Hand-over note after the visit to a gift and clock retailer

The customer runs shops in tourist towns and wants a clockwork singing bird cage: a table automaton with two birds in a domed cage on an ornamented round base. It must look like an antique. Buyers are collectors and grandparents; it isn't sold as a toy. He'll take 300 a year.

What it must do:
- The birds sing in turn. Beaks and tails move with the notes, and at least one bird turns its head.
- The song lasts at least 12 seconds before it repeats, with trills of at least 8 notes a second. The sound is made live, without batteries or electronics.
- One winding plays for at least 90 seconds, and the tempo stays within 10 percent.
- Winding by hand takes no more than 0.7 N m.
- One finger starts or stops it at any point of the song, with 2 N at most.

Where it lives: heated rooms, 15 to 30 °C, 30 to 70 percent humidity. It stands on a table or in his display cases, whose shelves are 180 mm deep with 300 mm of clear height. People lift it by the top, so it may weigh 1.5 kg at most.

Shop samples are wound all day. He expects 2,000 windings before a service, and any clockmaker must be able to open it with hand tools.

Money: works cost of about 450 euros, and no more than 12,000 euros for all tooling together.

Our side: a mid-sized maker of clocks and metal giftware. We have casting and moulding suppliers, a joinery, CNC milling and turning, presses, sheet-metal work, 3D printing, gear cutting, plating and painting, heat treatment, and the usual trade in springs, leather, glass and fasteners.

**Design reasoning**

**What the song asks of the movement**

I set the song at 15 seconds: 150 beats of a tenth of a second, so a trill runs at ten notes a second. Ninety seconds then needs six songs; I aim for seven. The birds never sing together, so one sound source serves both. A second one would double the valve, levers and song cams for nothing that anyone hears.

Lifting loads the handle and cage with the whole weight, 1.4 kg × 9.81 = 13.7 N.

**A flat movement under a tall cage**

The mainspring barrel can lie flat or stand on edge. Its gear is 56.7 mm across, while the plates of a flat movement stand only 28.5 mm apart. On edge, it would raise the product from 265 to about 293 mm, just inside the shelf, and bring the key out through the ornament. I lay it flat with the key underneath. Feet of 19 mm keep the key 2.3 mm off the table.

**Spring and winding effort**

A stock clock spring of 12 × 0.45 × 2600 mm winds solid after 13 turns. It gains 206,000 × 12 × 0.45³ / 12 × 2π / 2600 = 45 N mm a turn and ends at 0.59 N m. The stress is 590 / (12 × 0.45² / 6) = 1,460 MPa, high but usual for clock springs. There is no stop-work: the user winds until the spring is solid.

Pumps and cams should take 0.17 N m, 0.27 at worst; that is still to be measured. After seven turns the spring gives 0.59 − 7 × 0.045 = 0.275 N m.

The arbor is alloy steel, the ratchet and pawl hardened C45. The barrel is turned brass with the gear hobbed on its rim.

**The song as two discs**

One barrel turn is one song, so the cams screw straight onto the barrel. A beat is 2.4 degrees; at 27.2 mm radius a trill tooth gets 1.14 mm, enough to mill and follow. The note cam has one tooth for each of 70 notes. The pitch cam moves 3 mm in all, and its lever multiplies that by 54 / 14 to nearly 12 mm. Both are brass, laser-cut, reamed and rim-milled. Three crown tracks on the barrel lid drive the head and the two beaks. Beaks and notes come from one score, and a pin fixes the lid's angle.

**Air and whistle**

The whistle is a 6.5 mm bore with a piston. The column of 9 to 21 mm, plus about 8 mm for the mouth, gives 343 / (4 × 0.017) = 5.0 kHz down to 343 / (4 × 0.029) = 3.0 kHz.

It needs about 14 cm³/s while it sounds. A board rocked 6.9 degrees between two chambers sweeps 2 × ½ × 0.12 × 44² × 29 = 6.7 cm³ a turn, or 25 cm³/s at 224 rpm; I count on 20. A single-acting pump would leave about 10; a note of 0.6 seconds would then take (14 − 10) × 0.6 = 2.4 of the reservoir's 3 cm³, and the pressure would sag.

The boards are 4 mm maple, joined by pleated skin. There are no hoses: air passes through ports in a routed maple chest. The note valve lifts only 0.25 mm, yet opens π × 6.5 × 0.25 = 5.1 mm², nine times the windway.

Humidity threatens that small lift. Maple may move 1.5 percent across the year. Dowelled at its far end, the chest would shift the valve seat by about 0.3 mm, more than the lift. I dowel it 4 mm behind the cover, which leaves 0.06 mm, and let its screws slide in wide holes.

**Holding the tempo**

Two spur stages of 8 and 7 to 1 and a worm of 7.2 to 1 take the barrel's 4 rpm to 1,613 rpm. At full wind the first mesh carries 590 / 28 = 21 N; even if one 1.95 mm pivot took it all over 2 mm of plate, that is 5.4 MPa. Plain oiled pivots in brass plates suffice. Spur wheels are brass and pinions steel, all hobbed. The plates are laser-cut, with their pivots drilled in one jig so that the centres hold.

A fan is the usual regulator. The spring's surplus at the governor is up to (0.59 − 0.17) / 403 = 1.0 mN m before losses, and I expect a fifth to arrive. A fan 24 mm across and 25 mm long gives about 0.006 mN m at this speed, so it loses. Two 2.6 g shoes on leaf springs rub in a cup instead, from 1,500 rpm.

Two thousand windings are 2,000 × 7 × 403 = 5.6 million worm turns. So the worm is hardened tool steel with ground pivots, and its wheel and bush are bronze. Its 33 degree lead lets the wheel drive it even when dry.

The stop acts here too, where the train's torque is at most 0.59 / 403 = 1.5 mN m. A leather pad on a leaf presses on the governor's disc. A coil spring of 35 N holds the lever where it is set: 35 × 0.18 × 3.3 × 2 / 31.5 = 1.3 N at the tab. At the end of the swing the pad's 0.8 N adds 0.8 × 25 / 31.5 = 0.6 N.

**Birds that come off whole**

Rods run up through hollow posts from levers over the top plate. One rod in each bird lifts a crosshead, which opens the beak 25 degrees and raises the tail 10. A second rod turns the red bird's head about 30 degrees each way through a bell crank. Each post stands in a flange that also guides the rods and seats their springs, so two screws release a complete bird.

The bodies are thin shells under dyed feathers. Pressed or moulded halves would need tools for a few hundred pieces a year; resin printing needs none.

**Base and cage**

The shell is 0.6 mm brass. Plinth and shoulder are spun. The drum is a rolled, welded strip with its relief repeated 14 times. A die for the whole 435 mm strip would eat the tooling budget, so a die of one 31 mm repeat strikes the ring on a horn.

Twenty-six bars of 1.6 mm wire are soldered into a drilled foot ring and a turned crown disc, with a hoop outside. A dark brown lacquer on shell and cage gives them an aged look. The carrying ring of 2.4 mm wire passes through the ball on top. With an open joint at the side, one half would carry everything: 13.7 × 14.7 / 1.36 = 148 MPa in a steady lift, and 440 MPa in a jerk of three times the weight, which could open the ring. So its ends meet within 0.1 mm and are silver-soldered, before ring and ball come to the cage. Closed, the ring carries 13.7 × 14.7 / (π × 1.36) = 47 MPa, which soft brass holds too.

**Bought parts**

Mainspring, sound mesh, glass eyes, feathers, screws, standard pins and the washer are stock items.

**Building and opening it**

Stop lever, barrel, followers, train and governor go onto the bottom plate, then bellows with chest and whistle, then the top plate with the bird levers. Ratchet, pawl, crank, link, supports and feet follow. The valve cap, relief screw and worm end screw are set before the floor goes on. The birds are screwed in, set to the running movement and dressed. Shell and cage come last, on four screws, then the key. The song must not be stopped on its lowest notes then, as the pitch lever's end reaches too far out there for the shell to pass. A clockmaker reverses the last steps with a screwdriver.

**Check against the brief**

- Two birds in turn and a turning head: met. Beaks and tails follow each note except in trills, 46 of the 70 notes, where beaks stay open and tails up; the customer must say whether that will do.
- Live sound without batteries or electronics: met.
- Antique look: embossed brass under dark lacquer, to be tested on the customer with a sample.
- Song and trill: met at the design speed of 4 rpm, with 15 seconds against 12, and ten notes a second against eight.
- Playing time: 105 seconds calculated, to be tested. The seventh turn has almost no torque to spare in the worst case; the sixth ends with 0.05 N m in hand.
- Tempo within 10 percent: to be tested, with the last turn the likeliest to sag.
- Winding effort: 0.59 N m calculated from the spring, which leaves 0.11 N m for friction; to be tested.
- Stop lever: 1.3 N calculated, rising to 1.95 N as the brake bites, so close to the limit of 2 N; force and holding power to be tested. The friction spring can be weaker, as it need only hold the pad's 0.6 N.
- Size: met, 155.2 mm across and 265 mm high with the ring down, about 288 mm with it held up, where the shelf gives 180 and 300.
- Mass: not shown. Volumes and densities give base 0.59, cage 0.18, birds 0.06 and movement 0.57, so 1.4 kg against 1.5. That is too close for an estimate; a sample must be weighed, and the 310 g bottom plate pierced if it is over.
- Lifting by the top: met for a steady lift, with 47 MPa in the soldered carrying ring against about 100 for soft brass. As the heat softens the brass, a hard jerk of three times the weight, 141 MPa, would still bend it. The wire must grow to 3 mm, in a wider hole through the ball, which brings that to 72 MPa. Before release the ring must hold a pull of 41 N; to be tested.
- Room climate: to be tested, on the valve above all.
- 2,000 windings: to be tested, above all on the mainspring and on the worm's second bearing, which is the brass of the governor's cup.
- Opening with hand tools: met for case and movement, not yet for the birds' glued bodies, whose halves need a glue that a warm knife parts, such as shellac; to lift the top plate, the crank needs a hex key and the ratchet's pin a punch.
- Works cost and tooling: not costed; both must be worked out for 300 a year before release. The one-repeat die, spun shells, printed bird bodies, laser-cut plates and stock spring serve them.

Other trade-offs I accept: valve and crossheads are set by hand on each running movement, which costs time. Still open is that the crossheads can't be reset later without opening the birds' glued bodies: each back needs a hole for the hex key, in line with the clamp screw. The pitch lever also pushes the piston wire 12 mm below its axis, so the whistle's cap guides the wire. The piston's own play would let the wire stray 0.11 mm there before the piston jams; the cap stops it at 0.05 mm. For that the wire has to be trued to the piston by hand after soldering.

design.py (build123d, millimetres) builds the pieces and their assembly, and ends with product, the parts list, where each made piece names the folder of its shop programs. Its other words: bodies: what moves as one, the first standing still; joins: how the copies of a body hold; joints: a tree, each at 0 in the pose drawn; flexible: thin and springy; stops: copies that meet at the end of a range; loops: pins that close a linkage; couples: gears, screws, belts and cables; followers: pushed along until they touch; springs: their two ends; order: each copy with the way it comes from, and how far; show: about six seconds of the product at work; along: threaded on before the wire is fixed; slings: cloth or cord fast to two bodies; bends: pressed aside as the other moves; yearly: how many are made in a year; spec: the ratings, loads, sizes and flows of such a product; drives: what moves each axis. Part 1 of 4:

FILE: design.py
"""Clockwork cage with two singing birds."""
import functools
import math

from build123d import *


# ---------------------------------------------------------------- base and cage
PLINTH_Z, PLINTH_R, PLINTH_H, SHELL_T = 17.5, 77, 15, 0.6  # thickness of the sheet
DRUM_Z, DRUM_H, DRUM_R, JOGGLE_Z, SEAM_GAP = 28.5, 34.3, 69.2, 32, 0.15
BEAD_ROWS, BEADS, BEAD_R, BEAD_H, RIB_ROWS = (5.3, 29), 182, 1.2, 0.7, (11.3, 23.1)
FRIEZE_Z, FRIEZE_REPEATS, FRIEZE_GROUND, FRIEZE_RELIEF, FRIEZE_HOLLOW = 17.2, 14, 0.3, 0.45, 0.3
RING_Z, RING_T, RING_R, RING_W = 69, 2, 59, 4
BARS, BAR_D, BAR_PHASE, DOME_Z, DOME_R, DOME_TURN = 26, 1.6, -90, 186, 53, 80
HOOP_Z, HOOP_H, HOOP_T = 182.5, 2.5, 1.5
CAGE_SCREWS = [BAR_PHASE + 360 / BARS * k for k in (1.5, 8.5, 14.5, 21.5)]
CROWN_Z, CROWN_R, CROWN_H, BAR_END_R = 236.5, 14.5, 6.7, 10.5
ROSETTE_T, PETALS, RIM_BEAD, RIM_NICKS = 0.6, 12, (20.1, -3.75, 0.7), 192
FINIAL_Z, BALL_Z, BALL_R, EYE_D = CROWN_Z + CROWN_H + ROSETTE_T, 258.2, 6.8, 4.5
HANDLE_R, HANDLE_D, HANDLE_WAY, HANDLE_DROOP = 14.7, 2.4, 153, 38
FLOOR_T, FLOOR_R, CLOTH_T = 2, 61.8, 3
FLOOR_TOP = RING_Z - SHELL_T
FLOOR_Z = FLOOR_TOP - FLOOR_T
FOOT_R, FOOT_ANGLES = 58.5, (60, 180, 300)

# ---------------------------------------------------------------- birds: x forward, z up from the belly at the post
RED_AT, RED_WAY, YELLOW_AT, YELLOW_WAY = (0, 0, 117), -19, (25.5, 16, 90), -43
POST_D, POST_WALL, POST_HEAD_D, SOCKET_Z = 4.5, 0.5, 6.5, -4
FLANGE_R, FLANGE_T, FLANGE_SCREW_R, FLANGE_TURN = 12, 0.8, 9.5, 95
FLANGE_SEAT_R, PILOT_D, ROD_FUNNEL = 11.3, 7, (1.8, 0.3)  # the flange stands in a hole of the cloth, with a pilot in the floor
PLUMAGE = [  # back, breast and half width of each section, from the collar to the rump
    ((2.4, 18), (13.6, 18), 5.6), ((1.1, 17.3), (13.7, 13), 6.6), ((-0.8, 16.2), (11.8, 6.2), 7.5), ((-3, 14.8), (6.3, 1), 8),
    ((-6, 13), (-1, -1), 8), ((-11, 10), (-8, -2.2), 7.4), ((-16.5, 6.4), (-14.5, -2.7), 6.2), ((-20.5, 4), (-19.5, -2.6), 5)]
WING = [  # root, tip and thickness of each covert feather
    ((-1, 1.5, 15.3), (-21.5, 1.6, 3.9), 1.8), ((1, 4.3, 14.4), (-22, 4.1, 2), 2.2), ((2.5, 6.3, 12.4), (-23, 5.3, 0.6), 2.6),
    ((4, 7.3, 9.6), (-19.5, 6.5, -0.6), 3), ((4.5, 7.2, 6.8), (-15, 6.9, -2.2), 3), ((4.5, 5.9, 4.2), (-10, 6.2, -3), 2.8)]
FORMER_T, FEATHER_T, PINION_Y = 0.8, 0.25, 5.5
NECK_X, NECK_Z, SKULL_Z, SKULL_R, SKULL_RIM, MOUTH_Z = 8, 18.2, 25.3, 5.2, 24.3, 27.2
BEAK_AT, BEAK_T, BEAK_HEEL = (11.2, 26.1), 2, 1.7
FRAME_Y, FRAME_T, FRAME_FOOT, NECK_TABS = 2.8, 0.6, 1.8, (14.6, 19.2)
HAIR_D, HAIR_R, HAIR_TURNS, HAIR_PITCH, HAIR_PRELOAD, DISC_Z = 0.2, 2.2, 5.5, 0.25, 90, (22, 22.6)
TAIL_AT, TAIL_SLOPE, PADDLE_DROP, FINGER_AT, FINGER_R = (-10.5, 5.7), 27, 1.8, 6.5, 0.7
ROCKER_AT, NECK_ARM_R, NECK_PIN_R, NECK_ARM_Z, NECK_ARM_T = (6.2, 7), 2.5, 0.9, 12.8, 1.5
NECK_BORE, NECK_SEAT, NECK_FLAT = 2.5, 2.1, 0.85
ROD_D, ROD_X, CROSSHEAD_Z, CROSSHEAD_H, CROSSHEAD_T, CLAMP_Z, CLAMP_L = 0.8, 1.1, 8.6, 2, 3, 9.8, 3
ROD_FOOT_D, ROD_FOOT_H, ROD_SOCKET = 1.6, 3, 2.2

# ---------------------------------------------------------------- foliage: the way of each stem, and its leaves (leg, place along it, facing, turn)
TWIG_D, TWIG_WALL, TWIG_TOP, STEM_D, STEM_BEND, LEAF_T, BINDING_Z = 3.2, 0.3, (7.5, -2.5, 109), 0.8, 2, 0.5, 95
SPRAYS = {
    "Creeping": (11, [(13, -2, 110), (16, -6, 92), (26, -8, 76), (52, -9, 77)], [(4, 0.38, (0, -0.6, 1), 0), (4, 0.83, (0, -0.7, 1), 0), (3, 0.75, (1, 0.3, 0.6), 0)]),
    "Rising": (71, [(10, 6, 110), (12, 27, 104), (24, 34, 108), (20, 40, 122)], [(2, 0.7, (1, -0.2, 0.2), 0), (3, 0.55, (-0.5, 1, 0.3), 0), (4, 0.7, (0.6, -0.6, 0), 0)]),
    "Trailing": (131, [(1, 6, 108), (-12, 6, 104), (-20, 1, 102), (-32, -6, 95)], [(2, 0.45, (0.2, 1, 0.2), 0), (3, 0.4, (0, 0.2, 1), 0), (4, 0.62, (-0.3, -0.2, 1), 0)]),
    "Fallen": (191, [(1, -5, 106), (-8, -5, 90), (-20, -2, 77), (-42, 4, 74.5)], [(3, 0.45, (-0.3, -0.5, 1), 0), (4, 0.35, (0, -0.1, 1), 0), (4, 0.85, (0, -0.1, 1), 0)]),
    "Hanging": (251, [(5, -8, 108), (5, -11, 87), (-6, -12, 82)], [(2, 0.8, (0.2, -1, 0.2), 35), (3, 0.55, (0, -1, 0.4), 50)]),
    "Reaching": (311, [(12, -8, 110), (15, -23, 102), (15, -33, 107), (17, -38, 119)], [(2, 0.45, (1, 0, 0.3), 0), (3, 0.4, (-1, 0, 0.2), 0), (4, 0.65, (1, 0.2, 0), 0)])}

# ---------------------------------------------------------------- movement
PLATE_Z, PLATE_T, PLATE_R, TOP_Z = 19, 2, 76.7, 49.5
DECK, TOP_DECK = PLATE_Z + PLATE_T, TOP_Z + PLATE_T
PILLARS, SOUND_AT, SOUND_D = [(-12, -23), (42, -24.5), (44, 28), (-3.5, 22.5)], (-4, -53), 18
BARREL_AT, BARREL_Z, BARREL_TOP, BARREL_FLOOR, BARREL_R, BARREL_WALL = (17, -2), 23, 42.5, 29.5, 25, 1.5  # the cam screws end 0.5 under the mainspring's floor
JOURNAL_D, CORE_R, HOOK_Z, HOOK_ANGLES, INDEX_R, INDEX_DEPTH = 7, 5, 35.6, (-50, -155), 26.1, 2.6
SPRING_T, SPRING_H, SPRING_TURNS = 0.45, 12, 27  # wound solid after 13 turns of the key, at 0.59 N m and 1450 MPa; 0.045 N m less with each turn
BARREL_GEAR, SECOND_PINION = (0.5, 112, -0.3), (0.5, 14, 0.3)  # module, teeth, shift
SECOND_WHEEL, CRANK_PINION = (0.4, 84, -0.3), (0.4, 12, 0.3)
WORM_WHEEL, WORM_STARTS, WORM_LEAD, WORM_LENGTH, BACKLASH, WORM_PLAY = (0.4, 36, 0), 5, 7.5, 6, 0.08, 0.04
SECOND_WAY, CRANK_WAY, GEAR_H, WHEEL_Z, WHEEL_T, WORM_Z = 85, 150, 3, 46.5, 1.5, 34.5
COCK_XS, COCK_T, COCK_BORE = (-24, 9.5), 2, 4
# The governor: two shoes of 2.6 g on leaves of 0.85 N/mm rub in a cup from 1500 rpm, and hold the barrel at about 4 rpm
ROTOR_X, ROTOR_HUB, ROTOR_T, ROTOR_FLAT, ROTOR_BORE, ROTOR_R = -12, 3.5, 5, 4, 2.5, 9.5
BLADE_T, BLADE_W, BLADE_FREE, SHOE_T, SHOE_GAP, CUP_R, CUP_H, CUP_WALL = 0.15, 3.5, 5.5, 5, 0.5, 10, 7, 1
RATCHET_R, RATCHET_ROOT, RATCHET_TEETH, RATCHET_T, PAWL_T, PAWL_WAY, PAWL_PIVOT = 8, 6.6, 16, 2, 2, -45, (8.6, -11)
STOP_AT, STOP_WAY, STOP_SWING, STOP_REACH = (-12, 31.5), 78, 15, 31.5
CRANK_R, CRANK_D, CRANK_T, LINK_T = 3, 13, 3.5, 2  # the pumps give 20 cm3/s at 224 rpm; the whistle takes 14 while it sounds, 7 on average
CROSSINGS, CROSSING_R, CROSSING_D = 5, 9.3, 7.5
# The song: one turn of the barrel is 150 beats of a tenth of a second; the birds take two phrases each, with a rest after every phrase
BEATS = 150
NOTES = {  # beats that a note takes, degrees of its tooth's top, and how far the pitch cam rises under it
    "trill": (1, 0.2, 0.2), "chirp": (2, 1.6, 0.5), "call": (3, 3.6, 0.8), "whistle": (5, 8.4, 0), "glide": (6, 10.8, -2)}
SONG = [  # singer, note, how many, the pitch cam's lift at the first and the last of them, and beats of rest after them
    ("red", "whistle", 1, 0, 0, 0), ("red", "chirp", 4, -1.5, -0.9, 1), ("red", "trill", 12, -0.3, -1.5, 1), ("red", "call", 1, -0.5, -0.5, 7),
    ("yellow", "call", 2, 0.4, 0.7, 1), ("yellow", "trill", 14, 1, -0.8, 1), ("yellow", "chirp", 4, -0.3, 0.3, 8),
    ("red", "glide", 1, 1.5, 1.5, 1), ("red", "trill", 10, -1.5, -1.1, 2), ("red", "chirp", 5, 0, -1.5, 7),
    ("yellow", "chirp", 3, 0.5, 1, 1), ("yellow", "glide", 1, 1.4, 1.4, 1), ("yellow", "trill", 10, -1, 0, 1), ("yellow", "call", 2, 0.2, 0.6, 8)]
LOOK = [0, 0, 1, 1, 0, -1, -1, -1, -1, 0, 0, 1, 1, 0, -1, -1, 0, 1, 1, 0, -1, -1, 0, 0]
CAM_T, CAM_BORE, CAM_SCREW_R, CAM_SCREWS, SPACER_T = 1.5, 12, 10.5, (0, 110, 230), 1
PITCH_R, NOTE_R, NOTE_LIFT, NOTE_WAY, NOTE_FLANKS, NOTE_GULLET, GULLET_R = 26.3, 27.2, 0.55, -58, (62, 45), 0.55, 0.52
TRACK_W, TRACK_Z, BEAK_LIFT, BEAK_FLANK, BEAK_GULLET, BEAK_LAG, HEAD_LIFT, LID_T = 1.5, 44.9, 0.66, 35, 0.5, 0.7, 0.6, 1.5
TRACKS = {"head": 14.5, "red": 18.5, "yellow": 22.5}
LEVER_Z, LEVER_T, LEVER_FINGER, LEVER_REACH, LEVER_TIP_R, LEVER_PAD_R, PAD_SPREAD = 55.5, 1, 14, 24, 0.4, 0.8, 0.25
LEVER_DROP = LEVER_Z - TRACK_Z - LEVER_TIP_R
PITCH_AT, NOTE_AT, FOLLOWER_T, HUB_H, HUB_STEP = (50, 12), (27, -33), 1.2, 8, 3.35
BELLOWS_AT, BOARD_L, BOARD_H, BOARD_T, ROOT_GAP, WEDGE, ROOT_BEVEL = (-28, -18, 23), 44, 29, 4, 3, 7, 30
SKIN_T, SKIN_FOLD, SKIN_LAP, SKIN_SEAM, HINGE_T, HINGE_R, HINGE_GAP, HINGE_LAP = 0.25, 40, 5.5, 3.5, 0.3, 0.5, 1, 5
DOWEL_ZS, ARM_Z, ARM_REACH, INLET_AT, SEAT_Y, SEAT_OUT = (6, 23), 24, 50, (32, 11), 32, 10
CHEST_X, CHEST_Y, POCKET_Y, POCKET_Z, POCKET_FLOOR, PORT_Z, COVER_T = (-44.5, -18.5), (-53.5, -22.5), (-46.5, -30), (25, 44), -41.5, 34, 1.5
GASKET_T, GASKET_GAP = 0.5, 0.42
# The chest is dowelled beside its cover, so that the wood swells away from the valve's seat; its screws slide in their holes
CHEST_YS, CHEST_DOWEL_X, CHEST_DOWEL_HOLE, CHEST_SCREW_X, CHEST_SCREW_HOLE = (-27, -50), -23, 1.95, -32, 2.5
CHEST_SCREWS, CHEST_DOWELS = [(CHEST_SCREW_X, y) for y in CHEST_YS], [(CHEST_DOWEL_X, y) for y in CHEST_YS]
COVER_SCREWS = [(y, z) for y in (-50, -26.5) for z in (29, 48)]
WHISTLE_Y, WHISTLE_Z, WHISTLE_L, WHISTLE_D, WHISTLE_BORE, PLUG_L = -42, 35.5, 48, 8, 6.5, 7
COLUMN, PISTON_L, PISTON_ROD_D, HOOK_X = 15, 6, 1.2, 43  # air column 9 to 21 mm: with the mouth, 5 to 3 kHz
VALVE_Z, VALVE_PIN, VALVE_LIFT, PADDLE_X, RESERVOIR_SPRING_Z = 29, (-35.5, 30), 0.25, 23.5, 37.5

PIN_SEAT = 1.98  # reamed for a pressed 2 m6 pin
# The posts of levers and springs are pressed into the plates; a steady pin beside the spigot aims each
STUD_D, STUD_SEAT, STEADY_D, STEADY_L, STEADY_R, STEADY_WAY, LEAD_IN = 8, 3, 1, 4, 2.75, 140, 0.3

UP = (Align.CENTER, Align.CENTER, Align.MIN)
DOWN = (Align.CENTER, Align.CENTER, Align.MAX)
CUT = Mode.SUBTRACT
FLIP, UPRIGHT, ALONG_X, ALONG_Y, BACKWARD = Rot(180, 0, 0), Rot(90, 0, 0), Plane.YZ.location, Rot(-90, 0, 0), Rot(0, -90, 0)


# ================================================================ sketches and places
def sin(a):
    return math.sin(math.radians(a))


def cos(a):
    return math.cos(math.radians(a))


def tan(a):
    return math.tan(math.radians(a))


def polar(r, a, centre=(0, 0)):
    return (centre[0] + r * cos(a), centre[1] + r * sin(a))


def turn(p, a, centre=(0, 0)):
    return (centre[0] + p[0] * cos(a) - p[1] * sin(a), centre[1] + p[0] * sin(a) + p[1] * cos(a))


def rel(p, origin):
    return (p[0] - origin[0], p[1] - origin[1], *p[2:])


def way(a, b):
    return math.degrees(math.atan2(b[1] - a[1], b[0] - a[0]))


def solve(f, low, high):
    """Where f passes zero."""
    for _ in range(50):
        mid = (low + high) / 2
        low, high = (mid, high) if f(mid) * f(low) > 0 else (low, mid)
    return mid


def side(y):
    """The x-z plane at y; it extrudes toward -y."""
    return Plane.XZ.offset(-y)


def outline(points, plane=Plane.XY):
    """A closed outline; a third number rounds that corner."""
    with BuildSketch(plane) as sketch:
        Polygon(*[p[:2] for p in points], align=None)
        for x, y, *radius in points:
            if radius:
                fillet(sketch.vertices().sort_by_distance((x, y, 0))[0], radius[0])
    return sketch.sketch


def strip(points, t, plane=Plane.XY):
    """The section of a sheet of thickness t that lies to the left of a bent line."""
    line, far = [Vector(*p[:2]) for p in points], []
    runs = [(b - a).normalized() for a, b in zip(line, line[1:])]
    for point, u, v in zip(points, runs[:1] + runs, runs + runs[-1:]):
        out = Vector(-u.Y - v.Y, u.X + v.X) * (t / (1 + u.dot(v)))
        far.append((point[0] + out.X, point[1] + out.Y, *[r - math.copysign(t, u.cross(v).Z) for r in point[2:]]))
    return outline([*points, *far[::-1]], plane)


def hull(circles, plane=Plane.XY):
    """A band drawn tight round circles (x, y, r) that are listed anticlockwise."""
    pairs = list(zip(circles, circles[1:] + circles[:1]))
    normals = [way(a, b) - math.degrees(math.acos((a[2] - b[2]) / math.dist(a[:2], b[:2]))) for a, b in pairs]
    with BuildSketch(plane) as sketch:
        with BuildLine():
            for (a, b), before, after in zip(pairs, normals[-1:] + normals, normals):
                CenterArc(a[:2], a[2], before, (after - before) % 360)
                Line(polar(a[2], after, a), polar(b[2], after, b))
        make_face()
    return sketch.sketch


def stepped(z, steps, bore=0, edge=0.2, lead=0):
    """The half section of a turned piece that rises from z in steps (diameter, up to z), with broken edges; lead: a larger chamfer at both ends."""
    radii, points = [0, *[d / 2 for d, _ in steps], 0], [(bore / 2, z)]
    for (d, top), below, above in zip(steps, radii, radii[2:]):
        r, (low, high) = d / 2, [edge if beside else max(edge, lead) for beside in (below, above)]
        points += [(r - low, z), (r, z + low)] if r > below + low + 0.01 else [(r, z)]
        points += [(r, top - high), (r - high, top)] if r > above + high + 0.01 else [(r, top)]
        z = top
    return points + [(bore / 2, z)]


def half(profile):
    return outline(profile, Plane.XZ)


def drill(at, along, d, depth, point=False):
    """The room that a drill leaves, from at, to depth at its full diameter."""
    with BuildPart() as hole:
        revolve(half([(0, -0.6), (d / 2, -0.6), (d / 2, depth), (0, depth + 0.3 * d * point)]))
    return Plane(at, z_dir=along) * hole.part


def mouth(at, along, d, lead=LEAD_IN):
    """The countersink that leads into a hole."""
    with BuildPart() as sink:
        revolve(half([(0, 0), (d / 2 + lead, 0), (0, d / 2 + lead)]))
    return Plane(at, z_dir=along) * sink.part


def tapped(at, along, d, pitch, depth):
    """A blind thread with its core hole three pitches deeper."""
    core, end = (d - pitch) / 2, depth + 3 * pitch
    with BuildPart() as hole:
        revolve(half([(0, -0.6), (d / 2, -0.6), (d / 2, depth), (core, depth), (core, end), (0, end + 0.6 * core)]))
    return Plane(at, z_dir=along) * hole.part


def wire(points, d, radius):
    """Round wire, bent at each inner point."""
    line = [Vector(*p) for p in points]
    with BuildPart() as piece:
        with BuildLine() as path:
            start = line[0]
            for a, b, c in zip(line, line[1:], line[2:]):
                u, v = (b - a).normalized(), (c - b).normalized()
                back = radius * tan(u.get_angle(v) / 2)
                Line(start, b - u * back)
                start = b + v * back
                TangentArc(b - u * back, start, tangent=u)
            Line(start, line[-1])
        with BuildSketch(Plane(line[0], z_dir=line[1] - line[0])):
            Circle(d / 2)
        sweep(path=path.line)
    return piece.part


def quill(root, tip, d):
    """A feather: a spindle with blunt ends."""
    length = math.dist(root, tip)
    with BuildPart() as feather:
        with BuildSketch(Plane.XZ):
            with BuildLine():
                ThreePointArc((0.3, 0), (d / 2, length / 2), (0.3, length))
                Polyline((0.3, length), (0, length), (0, 0), (0.3, 0))
            make_face()
        revolve()
    return Plane(root, z_dir=Vector(tip) - Vector(root)) * feather.part


def pitch_radius(gear, helix=0):
    return gear[0] * gear[1] / 2 / cos(helix)


def tip_radius(gear, helix=0):
    return pitch_radius(gear, helix) + gear[0] * (1 + gear[2])


def teeth(gear, z, helix=0):
    """Involute teeth at 20 degrees, the first on +x."""
    module, count, shift = gear
    r, angle = pitch_radius(gear, helix), math.atan(tan(20) / cos(helix))
    base, tip = r * math.cos(angle), tip_radius(gear, helix)
    root = tip - 2.25 * module
    thick = (module * (math.pi / 2 + 2 * shift * tan(20)) / cos(helix) - BACKLASH) / (2 * r) + math.tan(angle) - angle
    low = max(base, root)
    flank = [(s, math.degrees(thick - math.tan(a) + a)) for s in (low, (low + tip) / 2, tip) for a in [math.acos(base / s)]]
    with BuildSketch(Plane.XY.offset(z)) as sketch:
        with BuildLine():
            for k in range(count):
                a, foot = 360 / count * k, flank[0][1]
                for sign in (-1, 1):
                    ThreePointArc(*[polar(s, a + sign * w) for s, w in flank])
                    if low > root:
                        Line(polar(root, a + sign * foot), polar(low, a + sign * foot))
                Line(polar(tip, a - flank[2][1]), polar(tip, a + flank[2][1]))
                Line(polar(root, a + foot), polar(root, a + 360 / count - foot))
        make_face()
    return sketch.sketch


def meshed(driver, driver_turn, pinion, toward):
    """The turn at which a pinion's teeth lie in its wheel's gaps."""
    return toward + 180 + 180 / pinion[1] + (toward - driver_turn) * driver[1] / pinion[1]


SECOND_AT = polar(pitch_radius(BARREL_GEAR) + pitch_radius(SECOND_PINION), SECOND_WAY, BARREL_AT)
CRANK_AT = polar(pitch_radius(SECOND_WHEEL) + pitch_radius(CRANK_PINION), CRANK_WAY, SECOND_AT)
SECOND_TURN = meshed(BARREL_GEAR, 0, SECOND_PINION, SECOND_WAY)
CRANK_TURN = meshed(SECOND_WHEEL, SECOND_TURN, CRANK_PINION, CRANK_WAY)
WORM_HELIX = math.degrees(math.acos(math.pi * WORM_WHEEL[0] * WORM_STARTS / WORM_LEAD))
WORM_R = WORM_LEAD / (2 * math.pi * tan(WORM_HELIX))
WORM_Y = CRANK_AT[1] + pitch_radius(WORM_WHEEL, WORM_HELIX) + WORM_R + WORM_PLAY
COCK_SCREW_AT, COCK_PINS, COCK_HOLE, COCK_FOOT = (9, 0), [(5.5, -3), (12, 3)], 2.3, 14
COCKS = [Pos(COCK_XS[0], WORM_Y, DECK) * Rot(0, 0, 180), Pos(COCK_XS[1], WORM_Y, DECK)]
PAWL_AT = turn(PAWL_PIVOT, PAWL_WAY, BARREL_AT)
RED, YELLOW = Pos(*RED_AT) * Rot(0, 0, RED_WAY), Pos(*YELLOW_AT) * Rot(0, 0, YELLOW_WAY)
RODS = {"head": polar(ROD_X, RED_WAY, RED_AT), "red": polar(-ROD_X, RED_WAY, RED_AT), "yellow": polar(-ROD_X, YELLOW_WAY, YELLOW_AT)}
PADS = {**RODS, "head": polar(PAD_SPREAD, RED_WAY, RODS["head"]), "red": polar(-PAD_SPREAD, RED_WAY, RODS["red"])}
FLANGE_SCREWS = [polar(FLANGE_SCREW_R, a + FLANGE_TURN + b, at) for at, a in ((RED_AT, RED_WAY), (YELLOW_AT, YELLOW_WAY)) for b in (0, 180)]
STEADY_AT, STEADY_DEPTH = polar(STEADY_R, STEADY_WAY), STEADY_L - PLATE_T + 0.1


def at(place, x=0, y=0, z=0):
    return tuple((place * Pos(x, y, z)).position)


def along(place, x=0, y=0, z=0):
    return tuple(Vector(at(place, x, y, z)) - place.position)


def lever_way(name, hand):
    """From a rod toward its lever's pivot, so that the finger stands on the track."""
    rod, span = PADS[name], LEVER_REACH - LEVER_FINGER
    r = math.dist(rod, BARREL_AT)
    return way(BARREL_AT, rod) + hand * math.degrees(math.acos((TRACKS[name] ** 2 - r * r - span * span) / (2 * r * span)))


def lever_tilt(lift):
    return solve(lambda a: turn((LEVER_FINGER, -LEVER_DROP), a)[1] + LEVER_DROP - lift, -10, 10)


def rod_end(lift):
    return LEVER_Z + LEVER_REACH * sin(lever_tilt(lift)) + LEVER_PAD_R


LEVER_WAYS = {"head": lever_way("head", 1), "red": lever_way("red", -1), "yellow": lever_way("yellow", -1)}
LEVER_POSTS = {n: Pos(*polar(LEVER_REACH, a, PADS[n]), TOP_DECK) * Rot(0, 0, a + 180) for n, a in LEVER_WAYS.items()}
FINGERS = {n: polar(LEVER_REACH - LEVER_FINGER, a, PADS[n]) for n, a in LEVER_WAYS.items()}
LIFTS = {"head": 0, "red": BEAK_LIFT / 2, "yellow": -BEAK_LIFT / 2}
STROKE = rod_end(BEAK_LIFT / 2) - rod_end(-BEAK_LIFT / 2)
TAIL_FINGER = turn((-FINGER_AT, -PADDLE_DROP - FINGER_R), TAIL_SLOPE, TAIL_AT)
BEAK_OPEN = solve(lambda a: (BEAK_AT[0] - NECK_X - ROD_D / 2) * tan(a) + BEAK_HEEL * (1 - 1 / cos(a)) - STROKE, 0, 40)
TAIL_RISE = solve(lambda a: turn(rel((TAIL_FINGER[0], TAIL_FINGER[1] + STROKE), TAIL_AT), a - TAIL_SLOPE)[1] + PADDLE_DROP + FINGER_R, 0, 25)

LEAF_ROOT, LEAF_KINK, LEAF_REACH, LEAF_H, LEAF_SPRING_T, LEAF_PRELOAD = 5.5, 10, 13, 5, 0.15, 9  # 0.55 N
PAWL_BACK, NOTE_LUG = (10.2, -3, 1), (19.5, -34.4, 1.2)


def leaf_place(touch, heading, z):
    """The post of a leaf spring that runs along heading and presses to its right at touch."""
    return Pos(*touch, z) * Rot(0, 0, heading + LEAF_KINK) * Pos(*polar(-LEAF_REACH, -LEAF_KINK, (-LEAF_ROOT, LEAF_SPRING_T / 2)))


LEAVES = [leaf_place(turn((PAWL_BACK[0] + PAWL_BACK[2], PAWL_BACK[1]), PAWL_WAY, BARREL_AT), PAWL_WAY - 90, TOP_DECK),
          leaf_place(polar(NOTE_LUG[2], 80, NOTE_LUG), -10, DECK)]


def beside(place, before, after, hand):
    """The next chamber or board of the bellows, to the right (1) or left (-1)."""
    return place * Pos(hand * before / 2, 0) * Rot(0, 0, -hand * WEDGE / 2) * Pos(hand * after / 2, 0)


DIVIDER = Pos(*BELLOWS_AT)
CHAMBERS = [beside(DIVIDER, BOARD_T, ROOT_GAP, 1), beside(DIVIDER, BOARD_T, ROOT_GAP, -1)]
FIXED_BOARDS = [beside(CHAMBERS[0], ROOT_GAP, BOARD_T, 1), beside(CHAMBERS[1], ROOT_GAP, BOARD_T, -1)]
CHAMBERS.append(beside(FIXED_BOARDS[1], BOARD_T, ROOT_GAP, -1))
RESERVOIR = beside(CHAMBERS[2], ROOT_GAP, BOARD_T, -1)
ARM_AT = at(DIVIDER, y=ARM_REACH)[:2]
CRANK_PIN_WAY = way(CRANK_AT, ARM_AT) - 87
CRANK_PIN = polar(CRANK_R, CRANK_PIN_WAY, CRANK_AT)
LINK_L = math.dist(CRANK_PIN, ARM_AT)
RELIEF_POST = RESERVOIR * Pos(-SEAT_OUT, SEAT_Y, DECK - BELLOWS_AT[2]) * Rot(0, 0, 90)
SEAT_DEPTH = 1


# ================================================================ base
PLINTH_SPIGOT = DRUM_R - SHELL_T - SEAM_GAP
RIM_ROUND = 0.25  # the trimmed rims are brushed round
PLINTH_LINE = [(67.2, PLINTH_H - SHELL_T), (PLINTH_SPIGOT, PLINTH_H - SHELL_T, 1.2), (PLINTH_SPIGOT, 8.2, 3.6), (PLINTH_R, 5.8, 1.4), (PLINTH_R, 0)]
SHOULDER_LINE = [(RING_R - RING_W / 2, 0), (62.3, 0, 2), (DRUM_R, -4.1, 2.5), (DRUM_R, DRUM_Z + JOGGLE_Z - FLOOR_TOP)]


def make_plinth():
    with BuildPart() as plinth:
        revolve(strip(PLINTH_LINE, SHELL_T, Plane.XZ))
        fillet(plinth.edges().filter_by(GeomType.CIRCLE).group_by(Axis.Z)[0], RIM_ROUND)
    return plinth.part


def make_shoulder():
    with BuildPart() as shoulder:
        revolve(strip(SHOULDER_LINE, SHELL_T, Plane.XZ))
        fillet(shoulder.edges().filter_by(GeomType.CIRCLE).group_by(Axis.Z)[0], RIM_ROUND)
        with Locations(*[polar(RING_R, a) for a in CAGE_SCREWS]):
            Cylinder(1, 4, mode=CUT)
    return shoulder.part


def flower(plane, x, y, r):
    with BuildSketch(plane) as sketch:
        with Locations((x, y)):
            Circle(0.7 * r)
            with PolarLocations(0.7 * r, 6, 20):
                Circle(0.3 * r)
            Circle(0.42 * r, mode=CUT)
            Circle(0.22 * r)
    return sketch.sketch


def sprig(plane, y, slant):
    with BuildSketch(plane) as sketch:
        with BuildLine():
            ends = polar(1.8, slant, (0, y)), polar(-1.8, slant, (0, y))
            SagittaArc(*ends, 0.8)
            SagittaArc(*ends, -0.8)
        make_face()
    return sketch.sketch


def drum_line(r):
    """One face of the band, from its foot: two ribs with the frieze's ground between them, and a joggle under the shoulder's skirt."""
    (low, high), ground, step = RIB_ROWS, r + FRIEZE_GROUND, r - SHELL_T - SEAM_GAP
    return [(r, 0), (r, low - 1), (r + 1, low, 0.45), (ground, low + 0.7), (ground, high - 0.7), (r + 1, high, 0.45), (r, high + 1), (r, JOGGLE_Z - 1.2), (step, JOGGLE_Z), (step, DRUM_H)]


def drum_pattern(r, relief):
    """One repeat of the relief on the face of radius r: beads, a fruit, three flowers and their leaves."""
    sunk, repeat = 0.3, BEADS // FRIEZE_REPEATS

    def tangent(run):
        return Plane(Rot(0, 0, math.degrees(run / DRUM_R)) * Plane.YZ.location * Pos(0, FRIEZE_Z, r + FRIEZE_GROUND - sunk))

    with BuildPart() as pattern:
        with BuildSketch(tangent(3.9)):
            Circle(3.6)
            with Locations((1.3, 0.2)):
                Circle(1.7, mode=CUT)
                Circle(0.9)
        extrude(amount=relief + sunk)
        for run, y, size in ((11.1, -1.7, 2.7), (18.2, 0, 3.9), (26.3, -1.2, 2.9)):
            extrude(flower(tangent(run), 0, y, size), relief + sunk)
        for run, y, slant in ((9, 3.3, 35), (12.8, 3, -50), (23.2, 3.3, 50), (26.6, 3.6, -20), (29.8, 3, 65), (22.6, -3.7, -35), (29.2, -4, 15)):
            extrude(sprig(tangent(run), y, slant), relief + sunk - 0.1)
        bead = Rot(0, 90, 0) * Pos(0, 0, BEAD_H - BEAD_R) * Solid.make_sphere(BEAD_R, angle1=15)
        with Locations(*[(0, 0, z) for z in BEAD_ROWS]), PolarLocations(r, repeat, 180 / BEADS, 360 / FRIEZE_REPEATS):
            add(bead)
    return pattern.part


def make_drum():
    """A band of sheet; beads, ribs and frieze are embossed from behind."""
    skin = DRUM_R + SHELL_T
    raised, hollow = drum_pattern(skin, FRIEZE_RELIEF), drum_pattern(DRUM_R, FRIEZE_HOLLOW)
    with BuildPart() as drum:
        revolve(half([*drum_line(skin), *drum_line(DRUM_R)[::-1]]))
        with PolarLocations(0, FRIEZE_REPEATS):
            add(raised, clean=False)
            add(hollow, clean=False, mode=CUT)
    return drum.part


FOOT_STUD, FOOT_RELIEF = 7, 2.3  # M3 stud
FOOT = [(0, 0), (4.3, 0, 3), (4.3, 6.3, 2), (2.7, 7.3, 0.6), (2.7, 9, 0.6), (4.2, 10.2, 0.8), (4.2, 12.5, 0.8), (3.2, 13.5, 0.6), (3.2, 16.5, 0.6), (4.5, 17.5), (4.5, PLATE_Z),
        (FOOT_RELIEF / 2, PLATE_Z), (FOOT_RELIEF / 2, PLATE_Z + 0.9), (1.5, PLATE_Z + 0.9), (1.5, PLATE_Z + FOOT_STUD - 0.4), (1.1, PLATE_Z + FOOT_STUD), (0, PLATE_Z + FOOT_STUD)]
SUPPORT_H, SUPPORT_THREADS = FLOOR_Z - DECK, (6, 5)
SUPPORT = stepped(0, [(5, SUPPORT_H)])


def make_foot():
    with BuildPart() as foot:
        revolve(half(FOOT))
    return foot.part


def make_floor_support():
    with BuildPart() as support:
        revolve(half(SUPPORT))
        add(tapped((0, 0, 0), (0, 0, 1), 3, 0.5, SUPPORT_THREADS[0]), mode=CUT)
        add(tapped((0, 0, SUPPORT_H), (0, 0, -1), 2, 0.4, SUPPORT_THREADS[1]), mode=CUT)
    return support.part


def make_floor():
    with BuildPart() as floor:
        Cylinder(FLOOR_R, FLOOR_T, align=UP)
        with Locations(*[polar(RING_R, a) for a in CAGE_SCREWS], *FLANGE_SCREWS):
            Hole(0.8)
        with Locations(*[(*bird[:2], FLOOR_T) for bird in (RED_AT, YELLOW_AT)]):
            CounterSinkHole(PILOT_D / 2, PILOT_D / 2 + LEAD_IN, counter_sink_angle=90)
        with Locations(*[(*polar(FOOT_R, a), FLOOR_T) for a in FOOT_ANGLES]):
            CounterSinkHole(1.25, 2.25, counter_sink_angle=90)
    return floor.part


def make_floor_cloth():
    with BuildPart() as cloth:
        Cylinder(RING_R - RING_W / 2 - 0.2, CLOTH_T, align=UP)
        with Locations(RED_AT[:2], YELLOW_AT[:2]):
            Hole(FLANGE_SEAT_R + 0.2)
    return cloth.part


# ================================================================ cage
BAR_KNEE = (RING_R, 0, DOME_Z - RING_Z + DOME_R * tan(DOME_TURN / 2))
BAR = [(RING_R, 0, 0), BAR_KNEE, (BAR_END_R, 0, BAR_KNEE[2] + (RING_R - BAR_END_R) / tan(DOME_TURN))]
BAR_WAY = (-sin(DOME_TURN), 0, cos(DOME_TURN))
BAR_SOCKET = 4.4  # depth of the bars in the crown disc
BAR_MOUTH = Vector(BAR[2]) + Vector(0, 0, RING_Z - CROWN_Z) - Vector(BAR_WAY) * (BAR_SOCKET - 0.2)
BAR_ANGLES = [BAR_PHASE + 360 / BARS * k for k in range(BARS)]
HOOP_R, HOOP_TURN = RING_R + BAR_D / 2 + HOOP_T / 2 + 0.02, 359.9
HANDLE_TURN = 359.6  # its ends leave 0.1 for the silver solder
CROWN = [(2, 0), (CROWN_R - 0.3, 0), (CROWN_R, 0.3), (CROWN_R, 3.6), (6, 5.6), (6, CROWN_H), (2, CROWN_H)]
ROSETTE_LINE = [(2.1, 0), (10, 0, 14), (19.2, -3.9, 2.5), (21, -4.1)]
BALL_H, FINIAL_COLLAR = BALL_Z - FINIAL_Z, 2.1
FINIAL_STUD, FINIAL_RELIEF = 8.5, 1.3  # M4 stud
FINIAL = [(0, -FINIAL_STUD), (1.5, -FINIAL_STUD), (2, 0.5 - FINIAL_STUD), (2, -FINIAL_RELIEF), (1.5, -FINIAL_RELIEF), (1.5, 0),
          (6.5, 0), (6.5, FINIAL_COLLAR), (4.3, FINIAL_COLLAR, 1.1), (3.2, BALL_H - 5.5), (0, BALL_H - 5.5)]


def make_foot_ring():
    with BuildPart() as ring:
        Cylinder(RING_R + RING_W / 2 + 0.2, RING_T, align=UP)
        Hole(RING_R - RING_W / 2)
        with PolarLocations(RING_R, BARS, BAR_PHASE):
            Hole(BAR_D / 2 + 0.05)
        with Locations(*[polar(RING_R, a) for a in CAGE_SCREWS]):
            Hole(0.95)
    return ring.part


def make_bar():
    return wire(BAR, BAR_D, DOME_R)


def make_hoop():
    with BuildPart() as hoop:
        with BuildSketch(Plane.XZ), Locations((HOOP_R, 0)):
            Rectangle(HOOP_T, HOOP_H)
        revolve(revolution_arc=HOOP_TURN)
    return hoop.part


def make_crown_disc():
    with BuildPart() as crown:
        revolve(half(CROWN))
        with PolarLocations(0, BARS, BAR_PHASE):
            add(drill(BAR_MOUTH, BAR_WAY, BAR_D + 0.1, BAR_SOCKET, True), mode=CUT)
    return crown.part


@functools.cache
def rosette_relief():
    """Twelve leaves and a rim bead, half sunk in the dome."""
    with BuildPart() as petal:
        add(quill((7.6, 0, 0.1), (19.6, 0, -4.2), 3.2))
        for hand in (-1, 1):
            add(quill((11.6, hand * 2, -1), (18.9, hand * 3.6, -4), 2.3))
    with BuildPart() as relief:
        with PolarLocations(0, PETALS):
            add(petal.part)
        with Locations((0, 0, RIM_BEAD[1])):
            Torus(RIM_BEAD[0], RIM_BEAD[2])
    return relief.part


def rosette_nicks():
    """Coined into the rim bead, so that it looks like rope."""
    r, z, high = RIM_BEAD
    with BuildPart() as nicks:
        with PolarLocations(r, RIM_NICKS), Locations((0, 0, z + high - 0.15)):
            Box(1.2, 0.25, 0.3, rotation=(0, 0, 30), align=UP)
    return nicks.part


def make_rosette():
    """The embossed cap over the bar ends."""
    with BuildPart() as rosette:
        revolve(strip(ROSETTE_LINE, ROSETTE_T, Plane.XZ))
        add(rosette_relief())
        revolve(half([*ROSETTE_LINE, (21, -8), (2.1, -8)]), mode=CUT)
        with Locations((0, 0, -ROSETTE_T)):
            add(rosette_relief(), mode=CUT)
        add(rosette_nicks(), mode=CUT)
    return rosette.part


def make_under_rosette():
    """The scalloped disc under the bar ends."""
    with BuildPart() as disc:
        with BuildSketch():
            Circle(CROWN_R + 0.5)
            with PolarLocations(CROWN_R + 0.2, 2 * PETALS):
                Circle(1.7)
            Circle(2.2, mode=CUT)
        extrude(amount=SHELL_T)
    return disc.part


def finial_section():
    with BuildSketch(Plane.XZ) as section:
        add(outline(FINIAL))
        with Locations((0, BALL_H)):
            Circle(BALL_R)
        split(bisect_by=Plane.YZ)
        fillet(section.vertices().sort_by_distance((3.2, BALL_H - 6, 0))[0], 1.1)
    return section.sketch


def make_finial():
    with BuildPart() as finial:
        revolve(finial_section())
        add(drill((0, -BALL_R, BALL_H), (0, 1, 0), EYE_D, 2 * BALL_R), mode=CUT)
    return finial.part


def make_carrying_ring():
    with BuildPart() as ring:
        with BuildSketch(Plane.XZ), Locations((HANDLE_R, 0)):
            Circle(HANDLE_D / 2)
        revolve(revolution_arc=HANDLE_TURN)
    return ring.part


# ================================================================ posts and foliage
FLANGE = [(0, 0), (0, -FLOOR_T), (PILOT_D / 2 - 0.45, -FLOOR_T), (PILOT_D / 2 - 0.03, 0.42 - FLOOR_T), (PILOT_D / 2 - 0.03, 0), (FLANGE_SEAT_R - 0.2, 0), (FLANGE_SEAT_R, 0.2), (FLANGE_SEAT_R, CLOTH_T), (FLANGE_R, CLOTH_T),
          (FLANGE_R, CLOTH_T + FLANGE_T - 0.2), (FLANGE_R - 0.2, CLOTH_T + FLANGE_T), (6.3, CLOTH_T + FLANGE_T), (5, CLOTH_T + 2, 1.5), (POST_D / 2 + 0.025, CLOTH_T + 2), (POST_D / 2 + 0.025, 0)]
POST_HEAD_L = 11
POST_HEAD = [(0, SOCKET_Z), (POST_D / 2 + 0.025, SOCKET_Z), (POST_D / 2 + 0.025, -POST_HEAD_L), (2.8, -POST_HEAD_L), (POST_HEAD_D / 2, -7, 8), (POST_HEAD_D / 2, FRAME_FOOT),
             (1.98, FRAME_FOOT), (1.98, FRAME_FOOT + FRAME_T), (1.78, FRAME_FOOT + FRAME_T + 0.2), (0, FRAME_FOOT + FRAME_T + 0.2)]
CLAW, CLAW_WAYS, CLAW_Z, CLAW_BEND, CLAW_SOCKET = [(2.2, 0, 0), (7.6, 0, 0), (5.6, 0, -5)], (-38, 38), -1.2, 1.8, 1.1
POST_LENGTHS = [bird[2] + SOCKET_Z - FLOOR_TOP for bird in (RED_AT, YELLOW_AT)]
TWIG_WAY, TWIG_GAP = way((0, 0), TWIG_TOP), (POST_D + TWIG_D) / 2 + 0.02
TWIG_OUT, TWIG_Z = math.hypot(*TWIG_TOP[:2]) - TWIG_GAP, FLOOR_TOP + CLOTH_T + 2
TWIG = [(0, 0, 0), (0, 0, 23.5), (TWIG_OUT, 0, 31.5), (TWIG_OUT, 0, TWIG_TOP[2] - TWIG_Z)]
TWIG_BEND, BINDING_D, BINDING_BEND, BINDING_PITCH = 8, 0.6, 2.5, 0.8
BINDING_R, BINDING_REACH = (POST_D + BINDING_D) / 2, TWIG_GAP + (TWIG_D + BINDING_D) / 2
BINDING = [(x, hand * BINDING_R, BINDING_PITCH / 4 * (k - 9)) for k, (x, hand) in enumerate(
    [(0.5, -1), *[(BINDING_REACH, -1), (BINDING_REACH, 1), (-BINDING_R, 1), (-BINDING_R, -1)] * 2, (2.5, -1)])]


def make_post_flange():
    """Its pilot guides the rods and seats their springs, so that a bird comes off the floor whole."""
    with BuildPart() as flange:
        revolve(half(FLANGE))
        with PolarLocations(FLANGE_SCREW_R, 2, FLANGE_TURN):
            Hole(0.95)
        for x in (-ROD_X, ROD_X):
            add(drill((x, 0, 0), (0, 0, -1), ROD_D + 0.1, FLOOR_T), mode=CUT)
            add(drill((x, 0, 0), (0, 0, -1), *ROD_FUNNEL, True), mode=CUT)
    return flange.part


def post(length):
    with BuildPart() as tube:
        Cylinder(POST_D / 2, length, align=UP)
        Hole(POST_D / 2 - POST_WALL)
    return tube.part


def make_tall_post():
    return post(POST_LENGTHS[0])


def make_short_post():
    return post(POST_LENGTHS[1])


def make_post_head():
    with BuildPart() as head:
        revolve(half(POST_HEAD))
        with Locations((-ROD_X, 0), (ROD_X, 0)):
            Hole(ROD_D / 2 + 0.05)
        for a in CLAW_WAYS:
            add(drill((*polar(POST_HEAD_D / 2, a), CLAW_Z), (-cos(a), -sin(a), 0), ROD_D + 0.05, CLAW_SOCKET, True), mode=CUT)
    return head.part


def make_claw():
    return wire(CLAW, ROD_D, CLAW_BEND)


def make_twig():
    with BuildPart() as twig:
        add(wire(TWIG, TWIG_D, TWIG_BEND))
        add(wire(TWIG, TWIG_D - 2 * TWIG_WALL, TWIG_BEND), mode=CUT)
    return twig.part


def make_binding():
    """Two turns of wire round post and twig."""
    return wire(BINDING, BINDING_D, BINDING_BEND)


def stem_line(name):
    """A stem's way, from the twig's mouth."""
    sector, points, _ = SPRAYS[name]
    root = polar(TWIG_D / 2 - TWIG_WALL - STEM_D / 2 - 0.02, sector)
    return [(*root, -3), (*root, 3.6), *[tuple(Vector(p) - Vector(TWIG_TOP)) for p in points]]


def make_stem(name):
    return wire(stem_line(name), STEM_D, STEM_BEND)


def leaf_places(name):
    line = [Vector(p) + Vector(TWIG_TOP) for p in stem_line(name)]
    for leg, share, facing, twist in SPRAYS[name][2]:
        run = (line[leg + 1] - line[leg]).normalized()
        normal = (Vector(facing) - run * run.dot(Vector(facing))).normalized()
        spot = line[leg] + (line[leg + 1] - line[leg]) * share + normal * (STEM_D / 2 - 0.1)
        yield Plane(spot, run, normal).location * Rot(0, 0, twist)


def make_leaf():
    edge = [(-4.6, 0), (-4.3, 2), (-3, 3.9), (-2.2, 3.5), (-1, 4.8), (-0.3, 4), (1.2, 4.7), (1.5, 3.6), (3.1, 3.8), (3, 2.6), (4.6, 2.2), (4.1, 1.1), (5.6, 0)]
    with BuildPart() as leaf:
        extrude(outline(edge + [(x, -y) for x, y in edge[-2:0:-1]]), LEAF_T)
    return leaf.part


# ================================================================ birds
def plumage_section(back, breast, width, wall):
    a, b = Vector(back[0], 0, back[1]), Vector(breast[0], 0, breast[1])
    plane = Plane((a + b) / 2, x_dir=(0, -1, 0), z_dir=(b - a).cross(Vector(0, 1, 0)))
    with BuildSketch(plane) as section:
        Ellipse(width - wall, (b - a).length / 2 - wall)
    return section.sketch


def plumage(wall):
    return Solid.make_loft([plumage_section(*row, wall).wires()[0] for row in PLUMAGE])


PINION_EDGE = [(-12.5, -2.6), (-13, 0), (-20, 0.3), (-26.5, -2.6), (-23.5, -2.9), (-28, -5.6), (-24, -5.2), (-27, -8), (-22.3, -6.5), (-23.4, -8.2), (-18.6, -6), (-18.8, -7), (-15, -4.6)]

def left_half(shell):
    """With openings for the neck, the post, the tail and the flight feathers."""
    with BuildPart() as body:
        add(shell)
        with Locations((NECK_X, 0, NECK_Z - 0.5)):
            Cylinder(4.7, 2, align=UP, mode=CUT)
        Cylinder(POST_HEAD_D / 2 + 0.03, 5, mode=CUT)
        extrude(outline([(-30, -6), (-16.5, -6), (-16.5, 3.2), (-30, 3.2)], side(3.2)), 6, mode=CUT)
        extrude(outline([(-12.3, -9), (-12.3, 0.2), (-20, 0.5), (-29, -2), (-29, -9)], side(PINION_Y + 0.6)), 0.6, mode=CUT)
        split(bisect_by=Plane.XZ, keep=Keep.BOTTOM)
    return body.part


def mirrored(left):
    with BuildPart() as right:
        add(mirror(left, Plane.XZ, mode=Mode.PRIVATE))
    return right.part


@functools.cache
def make_left_former():
    with BuildPart() as former:
        add(plumage(0))
        add(plumage(FORMER_T), mode=CUT)
        extrude(outline([(-22, 3), (-16.5, 3), (-16.5, 6), (-22, 6)], side(3.2)), 1.6, mode=CUT)  # room for the tail lever's over-travel
    return left_half(former.part)


def make_right_former():
    return mirrored(make_left_former())


@functools.cache
def make_left_plumage():
    """Dyed feathers, glued on the former in rows from the rump forward; longer ones make the wing."""
    with BuildPart() as coat:
        add(plumage(-FEATHER_T))
        for root, tip, d in WING:
            add(quill(root, tip, d))
        extrude(outline([(-17, -2.4), (-12.8, -2.4), (-12.8, 0.6), (-17, 0.6)], side(PINION_Y)), 2.2)
        add(plumage(0), mode=CUT)
    return left_half(coat.part)


def make_right_plumage():
    return mirrored(make_left_plumage())


def make_flight_feathers():
    with BuildPart() as feathers:
        extrude(outline(PINION_EDGE), LEAF_T)
    return feathers.part


NECK_LINE = [(5.6, NECK_Z), (5.2, 20.5, 15), (5.1, SKULL_RIM)]
HACKLE_HEM, HACKLE_SLANT, HACKLE_TIPS, THROAT_W = 17.7, 5, 24, 2.6
EYES = [Rot(0, 0, a) * Pos(4.6, 0, SKULL_Z + 0.5) * Rot(0, 90, 0) for a in (-78, 78)]


def throat(depth):
    """Room for the open beak, with 0.3 of over-travel at its rod."""
    return Pos(SKULL_R, 0, SKULL_RIM - depth) * Box(4, THROAT_W, 5, align=UP, mode=Mode.PRIVATE)


def make_neck():
    with BuildPart() as neck:
        revolve(half([(4.4, NECK_Z), *NECK_LINE, (4, SKULL_RIM), (4, DISC_Z[1]), (4.35, DISC_Z[1])]))
        add(throat(0.7), mode=CUT)
    return neck.part


def make_hackle():
    """A fringe of feathers wound round the neck; its tips hang over the joint with the body."""
    line = [(6.45, 16.8), (6, NECK_Z), *NECK_LINE, (SKULL_R, SKULL_RIM + 0.2), (SKULL_R, SKULL_Z)]
    outer = [(r + FEATHER_T, *rest) for r, *rest in (line[-1], (5.2, 21, 8), (6, NECK_Z + 0.2), line[0])]
    hem = Plane(Pos(0, 0, HACKLE_HEM) * Rot(0, HACKLE_SLANT, 0))
    with BuildPart() as hackle:
        revolve(half([*line, *outer]))
        split(bisect_by=hem)
        with Locations(hem), PolarLocations(0, HACKLE_TIPS, 180 / HACKLE_TIPS):
            add(extrude(outline([(-0.7, -0.1), (0.7, -0.1), (0, 0.7)], Plane.YZ.offset(5.8)), 2, dir=(1, 0, 0), mode=Mode.PRIVATE), mode=CUT)
        add(throat(0.9), mode=CUT)
        with Locations(*EYES):
            Cylinder(1.1, 2, align=UP, mode=CUT)
    return hackle.part


def make_crown_feathers():
    with BuildPart() as hood:
        with Locations((0, 0, SKULL_Z)):
            Sphere(SKULL_R + FEATHER_T, 0, 90, align=UP)
            Sphere(SKULL_R, mode=CUT)
        with Locations((SKULL_R + 2.5, 0, SKULL_Z)):
            Box(2 * SKULL_R, 5, 2 * SKULL_R + 2, mode=CUT)
        with Locations(*EYES):
            Cylinder(1.1, 2, align=UP, mode=CUT)
    return hood.part


def beak_section(x, width, height):
    with BuildSketch(Plane.YZ.offset(x)) as section:
        with Locations((0, MOUTH_Z)):
            Ellipse(width, height)
    return section.sketch


def make_head():
    """Skull and upper beak, about the neck's axis."""
    pin = BEAK_AT[0] - NECK_X
    with BuildPart() as bill:
        loft([beak_section(*row) for row in ((2.6, 2.3, 2.7), (6, 1.8, 2.1), (9.5, 1.1, 1.3), (12.4, 0.35, 0.45))])
        split(bisect_by=Plane.XY.offset(MOUTH_Z))
    with BuildPart() as room:
        with Locations((0, 0, SKULL_Z)):
            Sphere(SKULL_R - FORMER_T, rotation=(0, 0, 180))
        split(bisect_by=Plane.YZ.offset(pin - 1.2), keep=Keep.BOTTOM)
    with BuildPart() as head:
        with Locations((0, 0, SKULL_Z)):
            Sphere(SKULL_R, rotation=(0, 0, 180))
        split(bisect_by=Plane.XY.offset(SKULL_RIM))
        add(bill.part)
        add(room.part, mode=CUT)
        extrude(outline([(0, 23), (7, 23), (7, MOUTH_Z), (pin + 0.9, MOUTH_Z), (pin, 28.1), (0, 28.1)], side(0)), BEAK_T / 2 + 0.15, both=True, mode=CUT)
        add(drill((pin, -5, BEAK_AT[1]), (0, 1, 0), ROD_D + 0.05, 10), mode=CUT)
        with Locations(*EYES):
            Cylinder(1.05, 1, align=UP, mode=CUT)
    return head.part


def make_eye():
    with BuildPart() as eye:
        revolve(half([(0, 0), (1, 0), (1, 1.1, 0.9), (0, 1.1)]))
    return eye.part


BEAK_TIP, BEAK_BEVEL, BEAK_LAND, BEAK_LIP = 8.7, 7, 0.3, MOUTH_Z - BEAK_AT[1] - 0.05
BEAK_EDGE = [(-6.2, -2), (-5.9, -3.1), (-4, -3.1), (-3.9, -BEAK_HEEL), (-1.5, -BEAK_HEEL), (0.3, -1.3), (4.5, -0.3), (BEAK_TIP, BEAK_LIP - 0.6), (BEAK_TIP, BEAK_LIP), (-1.2, BEAK_LIP), (-4.6, 0.4), (-6, -0.9)]


def make_lower_beak():
    """About its pin; the heel outweighs the point and shuts it."""
    with BuildPart() as beak:
        extrude(outline(BEAK_EDGE), BEAK_T / 2, both=True)
        Hole(ROD_D / 2 + 0.05)
        for hand in (-1, 1):
            extrude(outline([(BEAK_TIP + 1, hand * (BEAK_LAND - tan(BEAK_BEVEL))), (BEAK_TIP + 1, hand * 2), (0, hand * 2), (0, hand * (BEAK_LAND + BEAK_TIP * tan(BEAK_BEVEL)))], side(0)), 3, both=True, mode=CUT)
    return beak.part


def rod(d, length):
    with BuildPart() as piece:
        Cylinder(d / 2, length, align=UP)
    return piece.part


BEAK_PIN_L, HEAD_ROD_BEND = 7.2, 1.7
BEAK_WIRE_L = BEAK_AT[1] - BEAK_HEEL - CROSSHEAD_Z
ROD_SET = ROD_FOOT_H - ROD_SOCKET
CLAMP_BACK, CLAMP_TOP = -ROD_X - ROD_D / 2 - CLAMP_L + 0.2, CLAMP_Z + 1.6
BEAK_ROD_LENGTHS = [bird[2] + CLAMP_TOP - rod_end(-BEAK_LIFT / 2) - ROD_SET for bird in (RED_AT, YELLOW_AT)]
HEAD_ROD_L = RED_AT[2] + ROCKER_AT[1] - rod_end(0) - ROD_SET
HEAD_ROD = [(0, 0, 0), (0, 0, HEAD_ROD_L), (0, FRAME_Y + FRAME_T + 0.2, HEAD_ROD_L)]
SPINDLE_STEPS = [(NECK_SEAT, NECK_ARM_Z + NECK_ARM_T), (NECK_BORE - 0.05, NECK_TABS[1] + FRAME_T + 0.05), (3.4, DISC_Z[0]), (8.6, DISC_Z[1])]
SPINDLE_RIVET = (NECK_BORE - 0.05, 0.25)  # across and high, as riveted over the neck arm
SPINDLE = stepped(NECK_ARM_Z - SPINDLE_RIVET[1], [(SPINDLE_RIVET[0], NECK_ARM_Z), *SPINDLE_STEPS], ROD_D + 0.1, 0.1)
SPINDLE_RELIEF = (1, 19)  # across and up to: the beak wire is guided near its top only
BIRD_PIN_STEPS, BIRD_PIN_RIVET = [(0.95, 0), (1.2, 0.8), (2, 1.2)], (1.5, 0.25)
BIRD_PIN = stepped(-FRAME_T - BIRD_PIN_RIVET[1], [(BIRD_PIN_RIVET[0], -FRAME_T), *BIRD_PIN_STEPS], edge=0.1)
ROD_FOOT = stepped(0, [(ROD_FOOT_D, ROD_FOOT_H)], edge=0.1)
ROD_SPRING = dict(wire=0.15, outer=1.3, active_coils=20, free_length=9.5)


def make_beak_pin():
    return rod(ROD_D, BEAK_PIN_L)


def make_beak_wire():
    return rod(ROD_D, BEAK_WIRE_L)


def make_tall_beak_rod():
    return rod(ROD_D, BEAK_ROD_LENGTHS[0])


def make_short_beak_rod():
    return rod(ROD_D, BEAK_ROD_LENGTHS[1])


def make_head_rod():
    return wire(HEAD_ROD, ROD_D, HEAD_ROD_BEND)


def turned(profile):
    with BuildPart() as piece:
        revolve(half(profile))
    return piece.part


HAIR_Z, HAIR_LEG = (NECK_TABS[1] + FRAME_T + DISC_Z[0] - HAIR_TURNS * HAIR_PITCH) / 2, 1.05


def neck_spindle(profile, flat_from):
    """The neck arm sits on the flat, against the shoulder."""
    low = profile[0][1]
    with BuildPart() as spindle:
        revolve(half(profile))
        with Locations((0, -NECK_FLAT - 1, flat_from)):
            Box(3, 2, NECK_ARM_Z + NECK_ARM_T - flat_from, align=UP, mode=CUT)
        add(drill((0, 0, low), (0, 0, 1), SPINDLE_RELIEF[0], SPINDLE_RELIEF[1] - low, True), mode=CUT)
        add(drill((0, HAIR_R, DISC_Z[1]), (0, 0, -1), 0.4, 1), mode=CUT)
    return spindle.part


def make_neck_spindle():
    return neck_spindle(SPINDLE, NECK_ARM_Z)


def make_head_spring():
    """A torsion spring round the neck spindle, with one leg in the frame's ear and one in the spindle's disc."""
    high = HAIR_TURNS * HAIR_PITCH
    with BuildPart() as spring:
        with BuildSketch(Plane.XZ), Locations((HAIR_R, high / 2)):
            Rectangle(HAIR_D, high + HAIR_D)
        revolve()
        with Locations((0, -HAIR_R, -HAIR_LEG), (0, HAIR_R, high)):
            Cylinder(HAIR_D / 2 - 0.01, HAIR_LEG, align=UP)
    return spring.part


def make_bird_pin():
    return turned(BIRD_PIN)


def make_rod_foot():
    with BuildPart() as foot:
        revolve(half(ROD_FOOT))
        add(drill((0, 0, ROD_FOOT_H), (0, 0, -1), ROD_D + 0.05, ROD_SOCKET, True), mode=CUT)
    return foot.part


def coil(spring, length):
    with BuildPart() as piece:
        Cylinder(spring["outer"] / 2, length, align=UP)
        Hole(spring["outer"] / 2 - spring["wire"])
    return piece.part


ROD_SPRING_LENGTHS = {n: FLOOR_Z - rod_end(lift) - ROD_FOOT_H for n, lift in LIFTS.items()}


def make_rod_spring(name):
    return coil(ROD_SPRING, ROD_SPRING_LENGTHS[name])
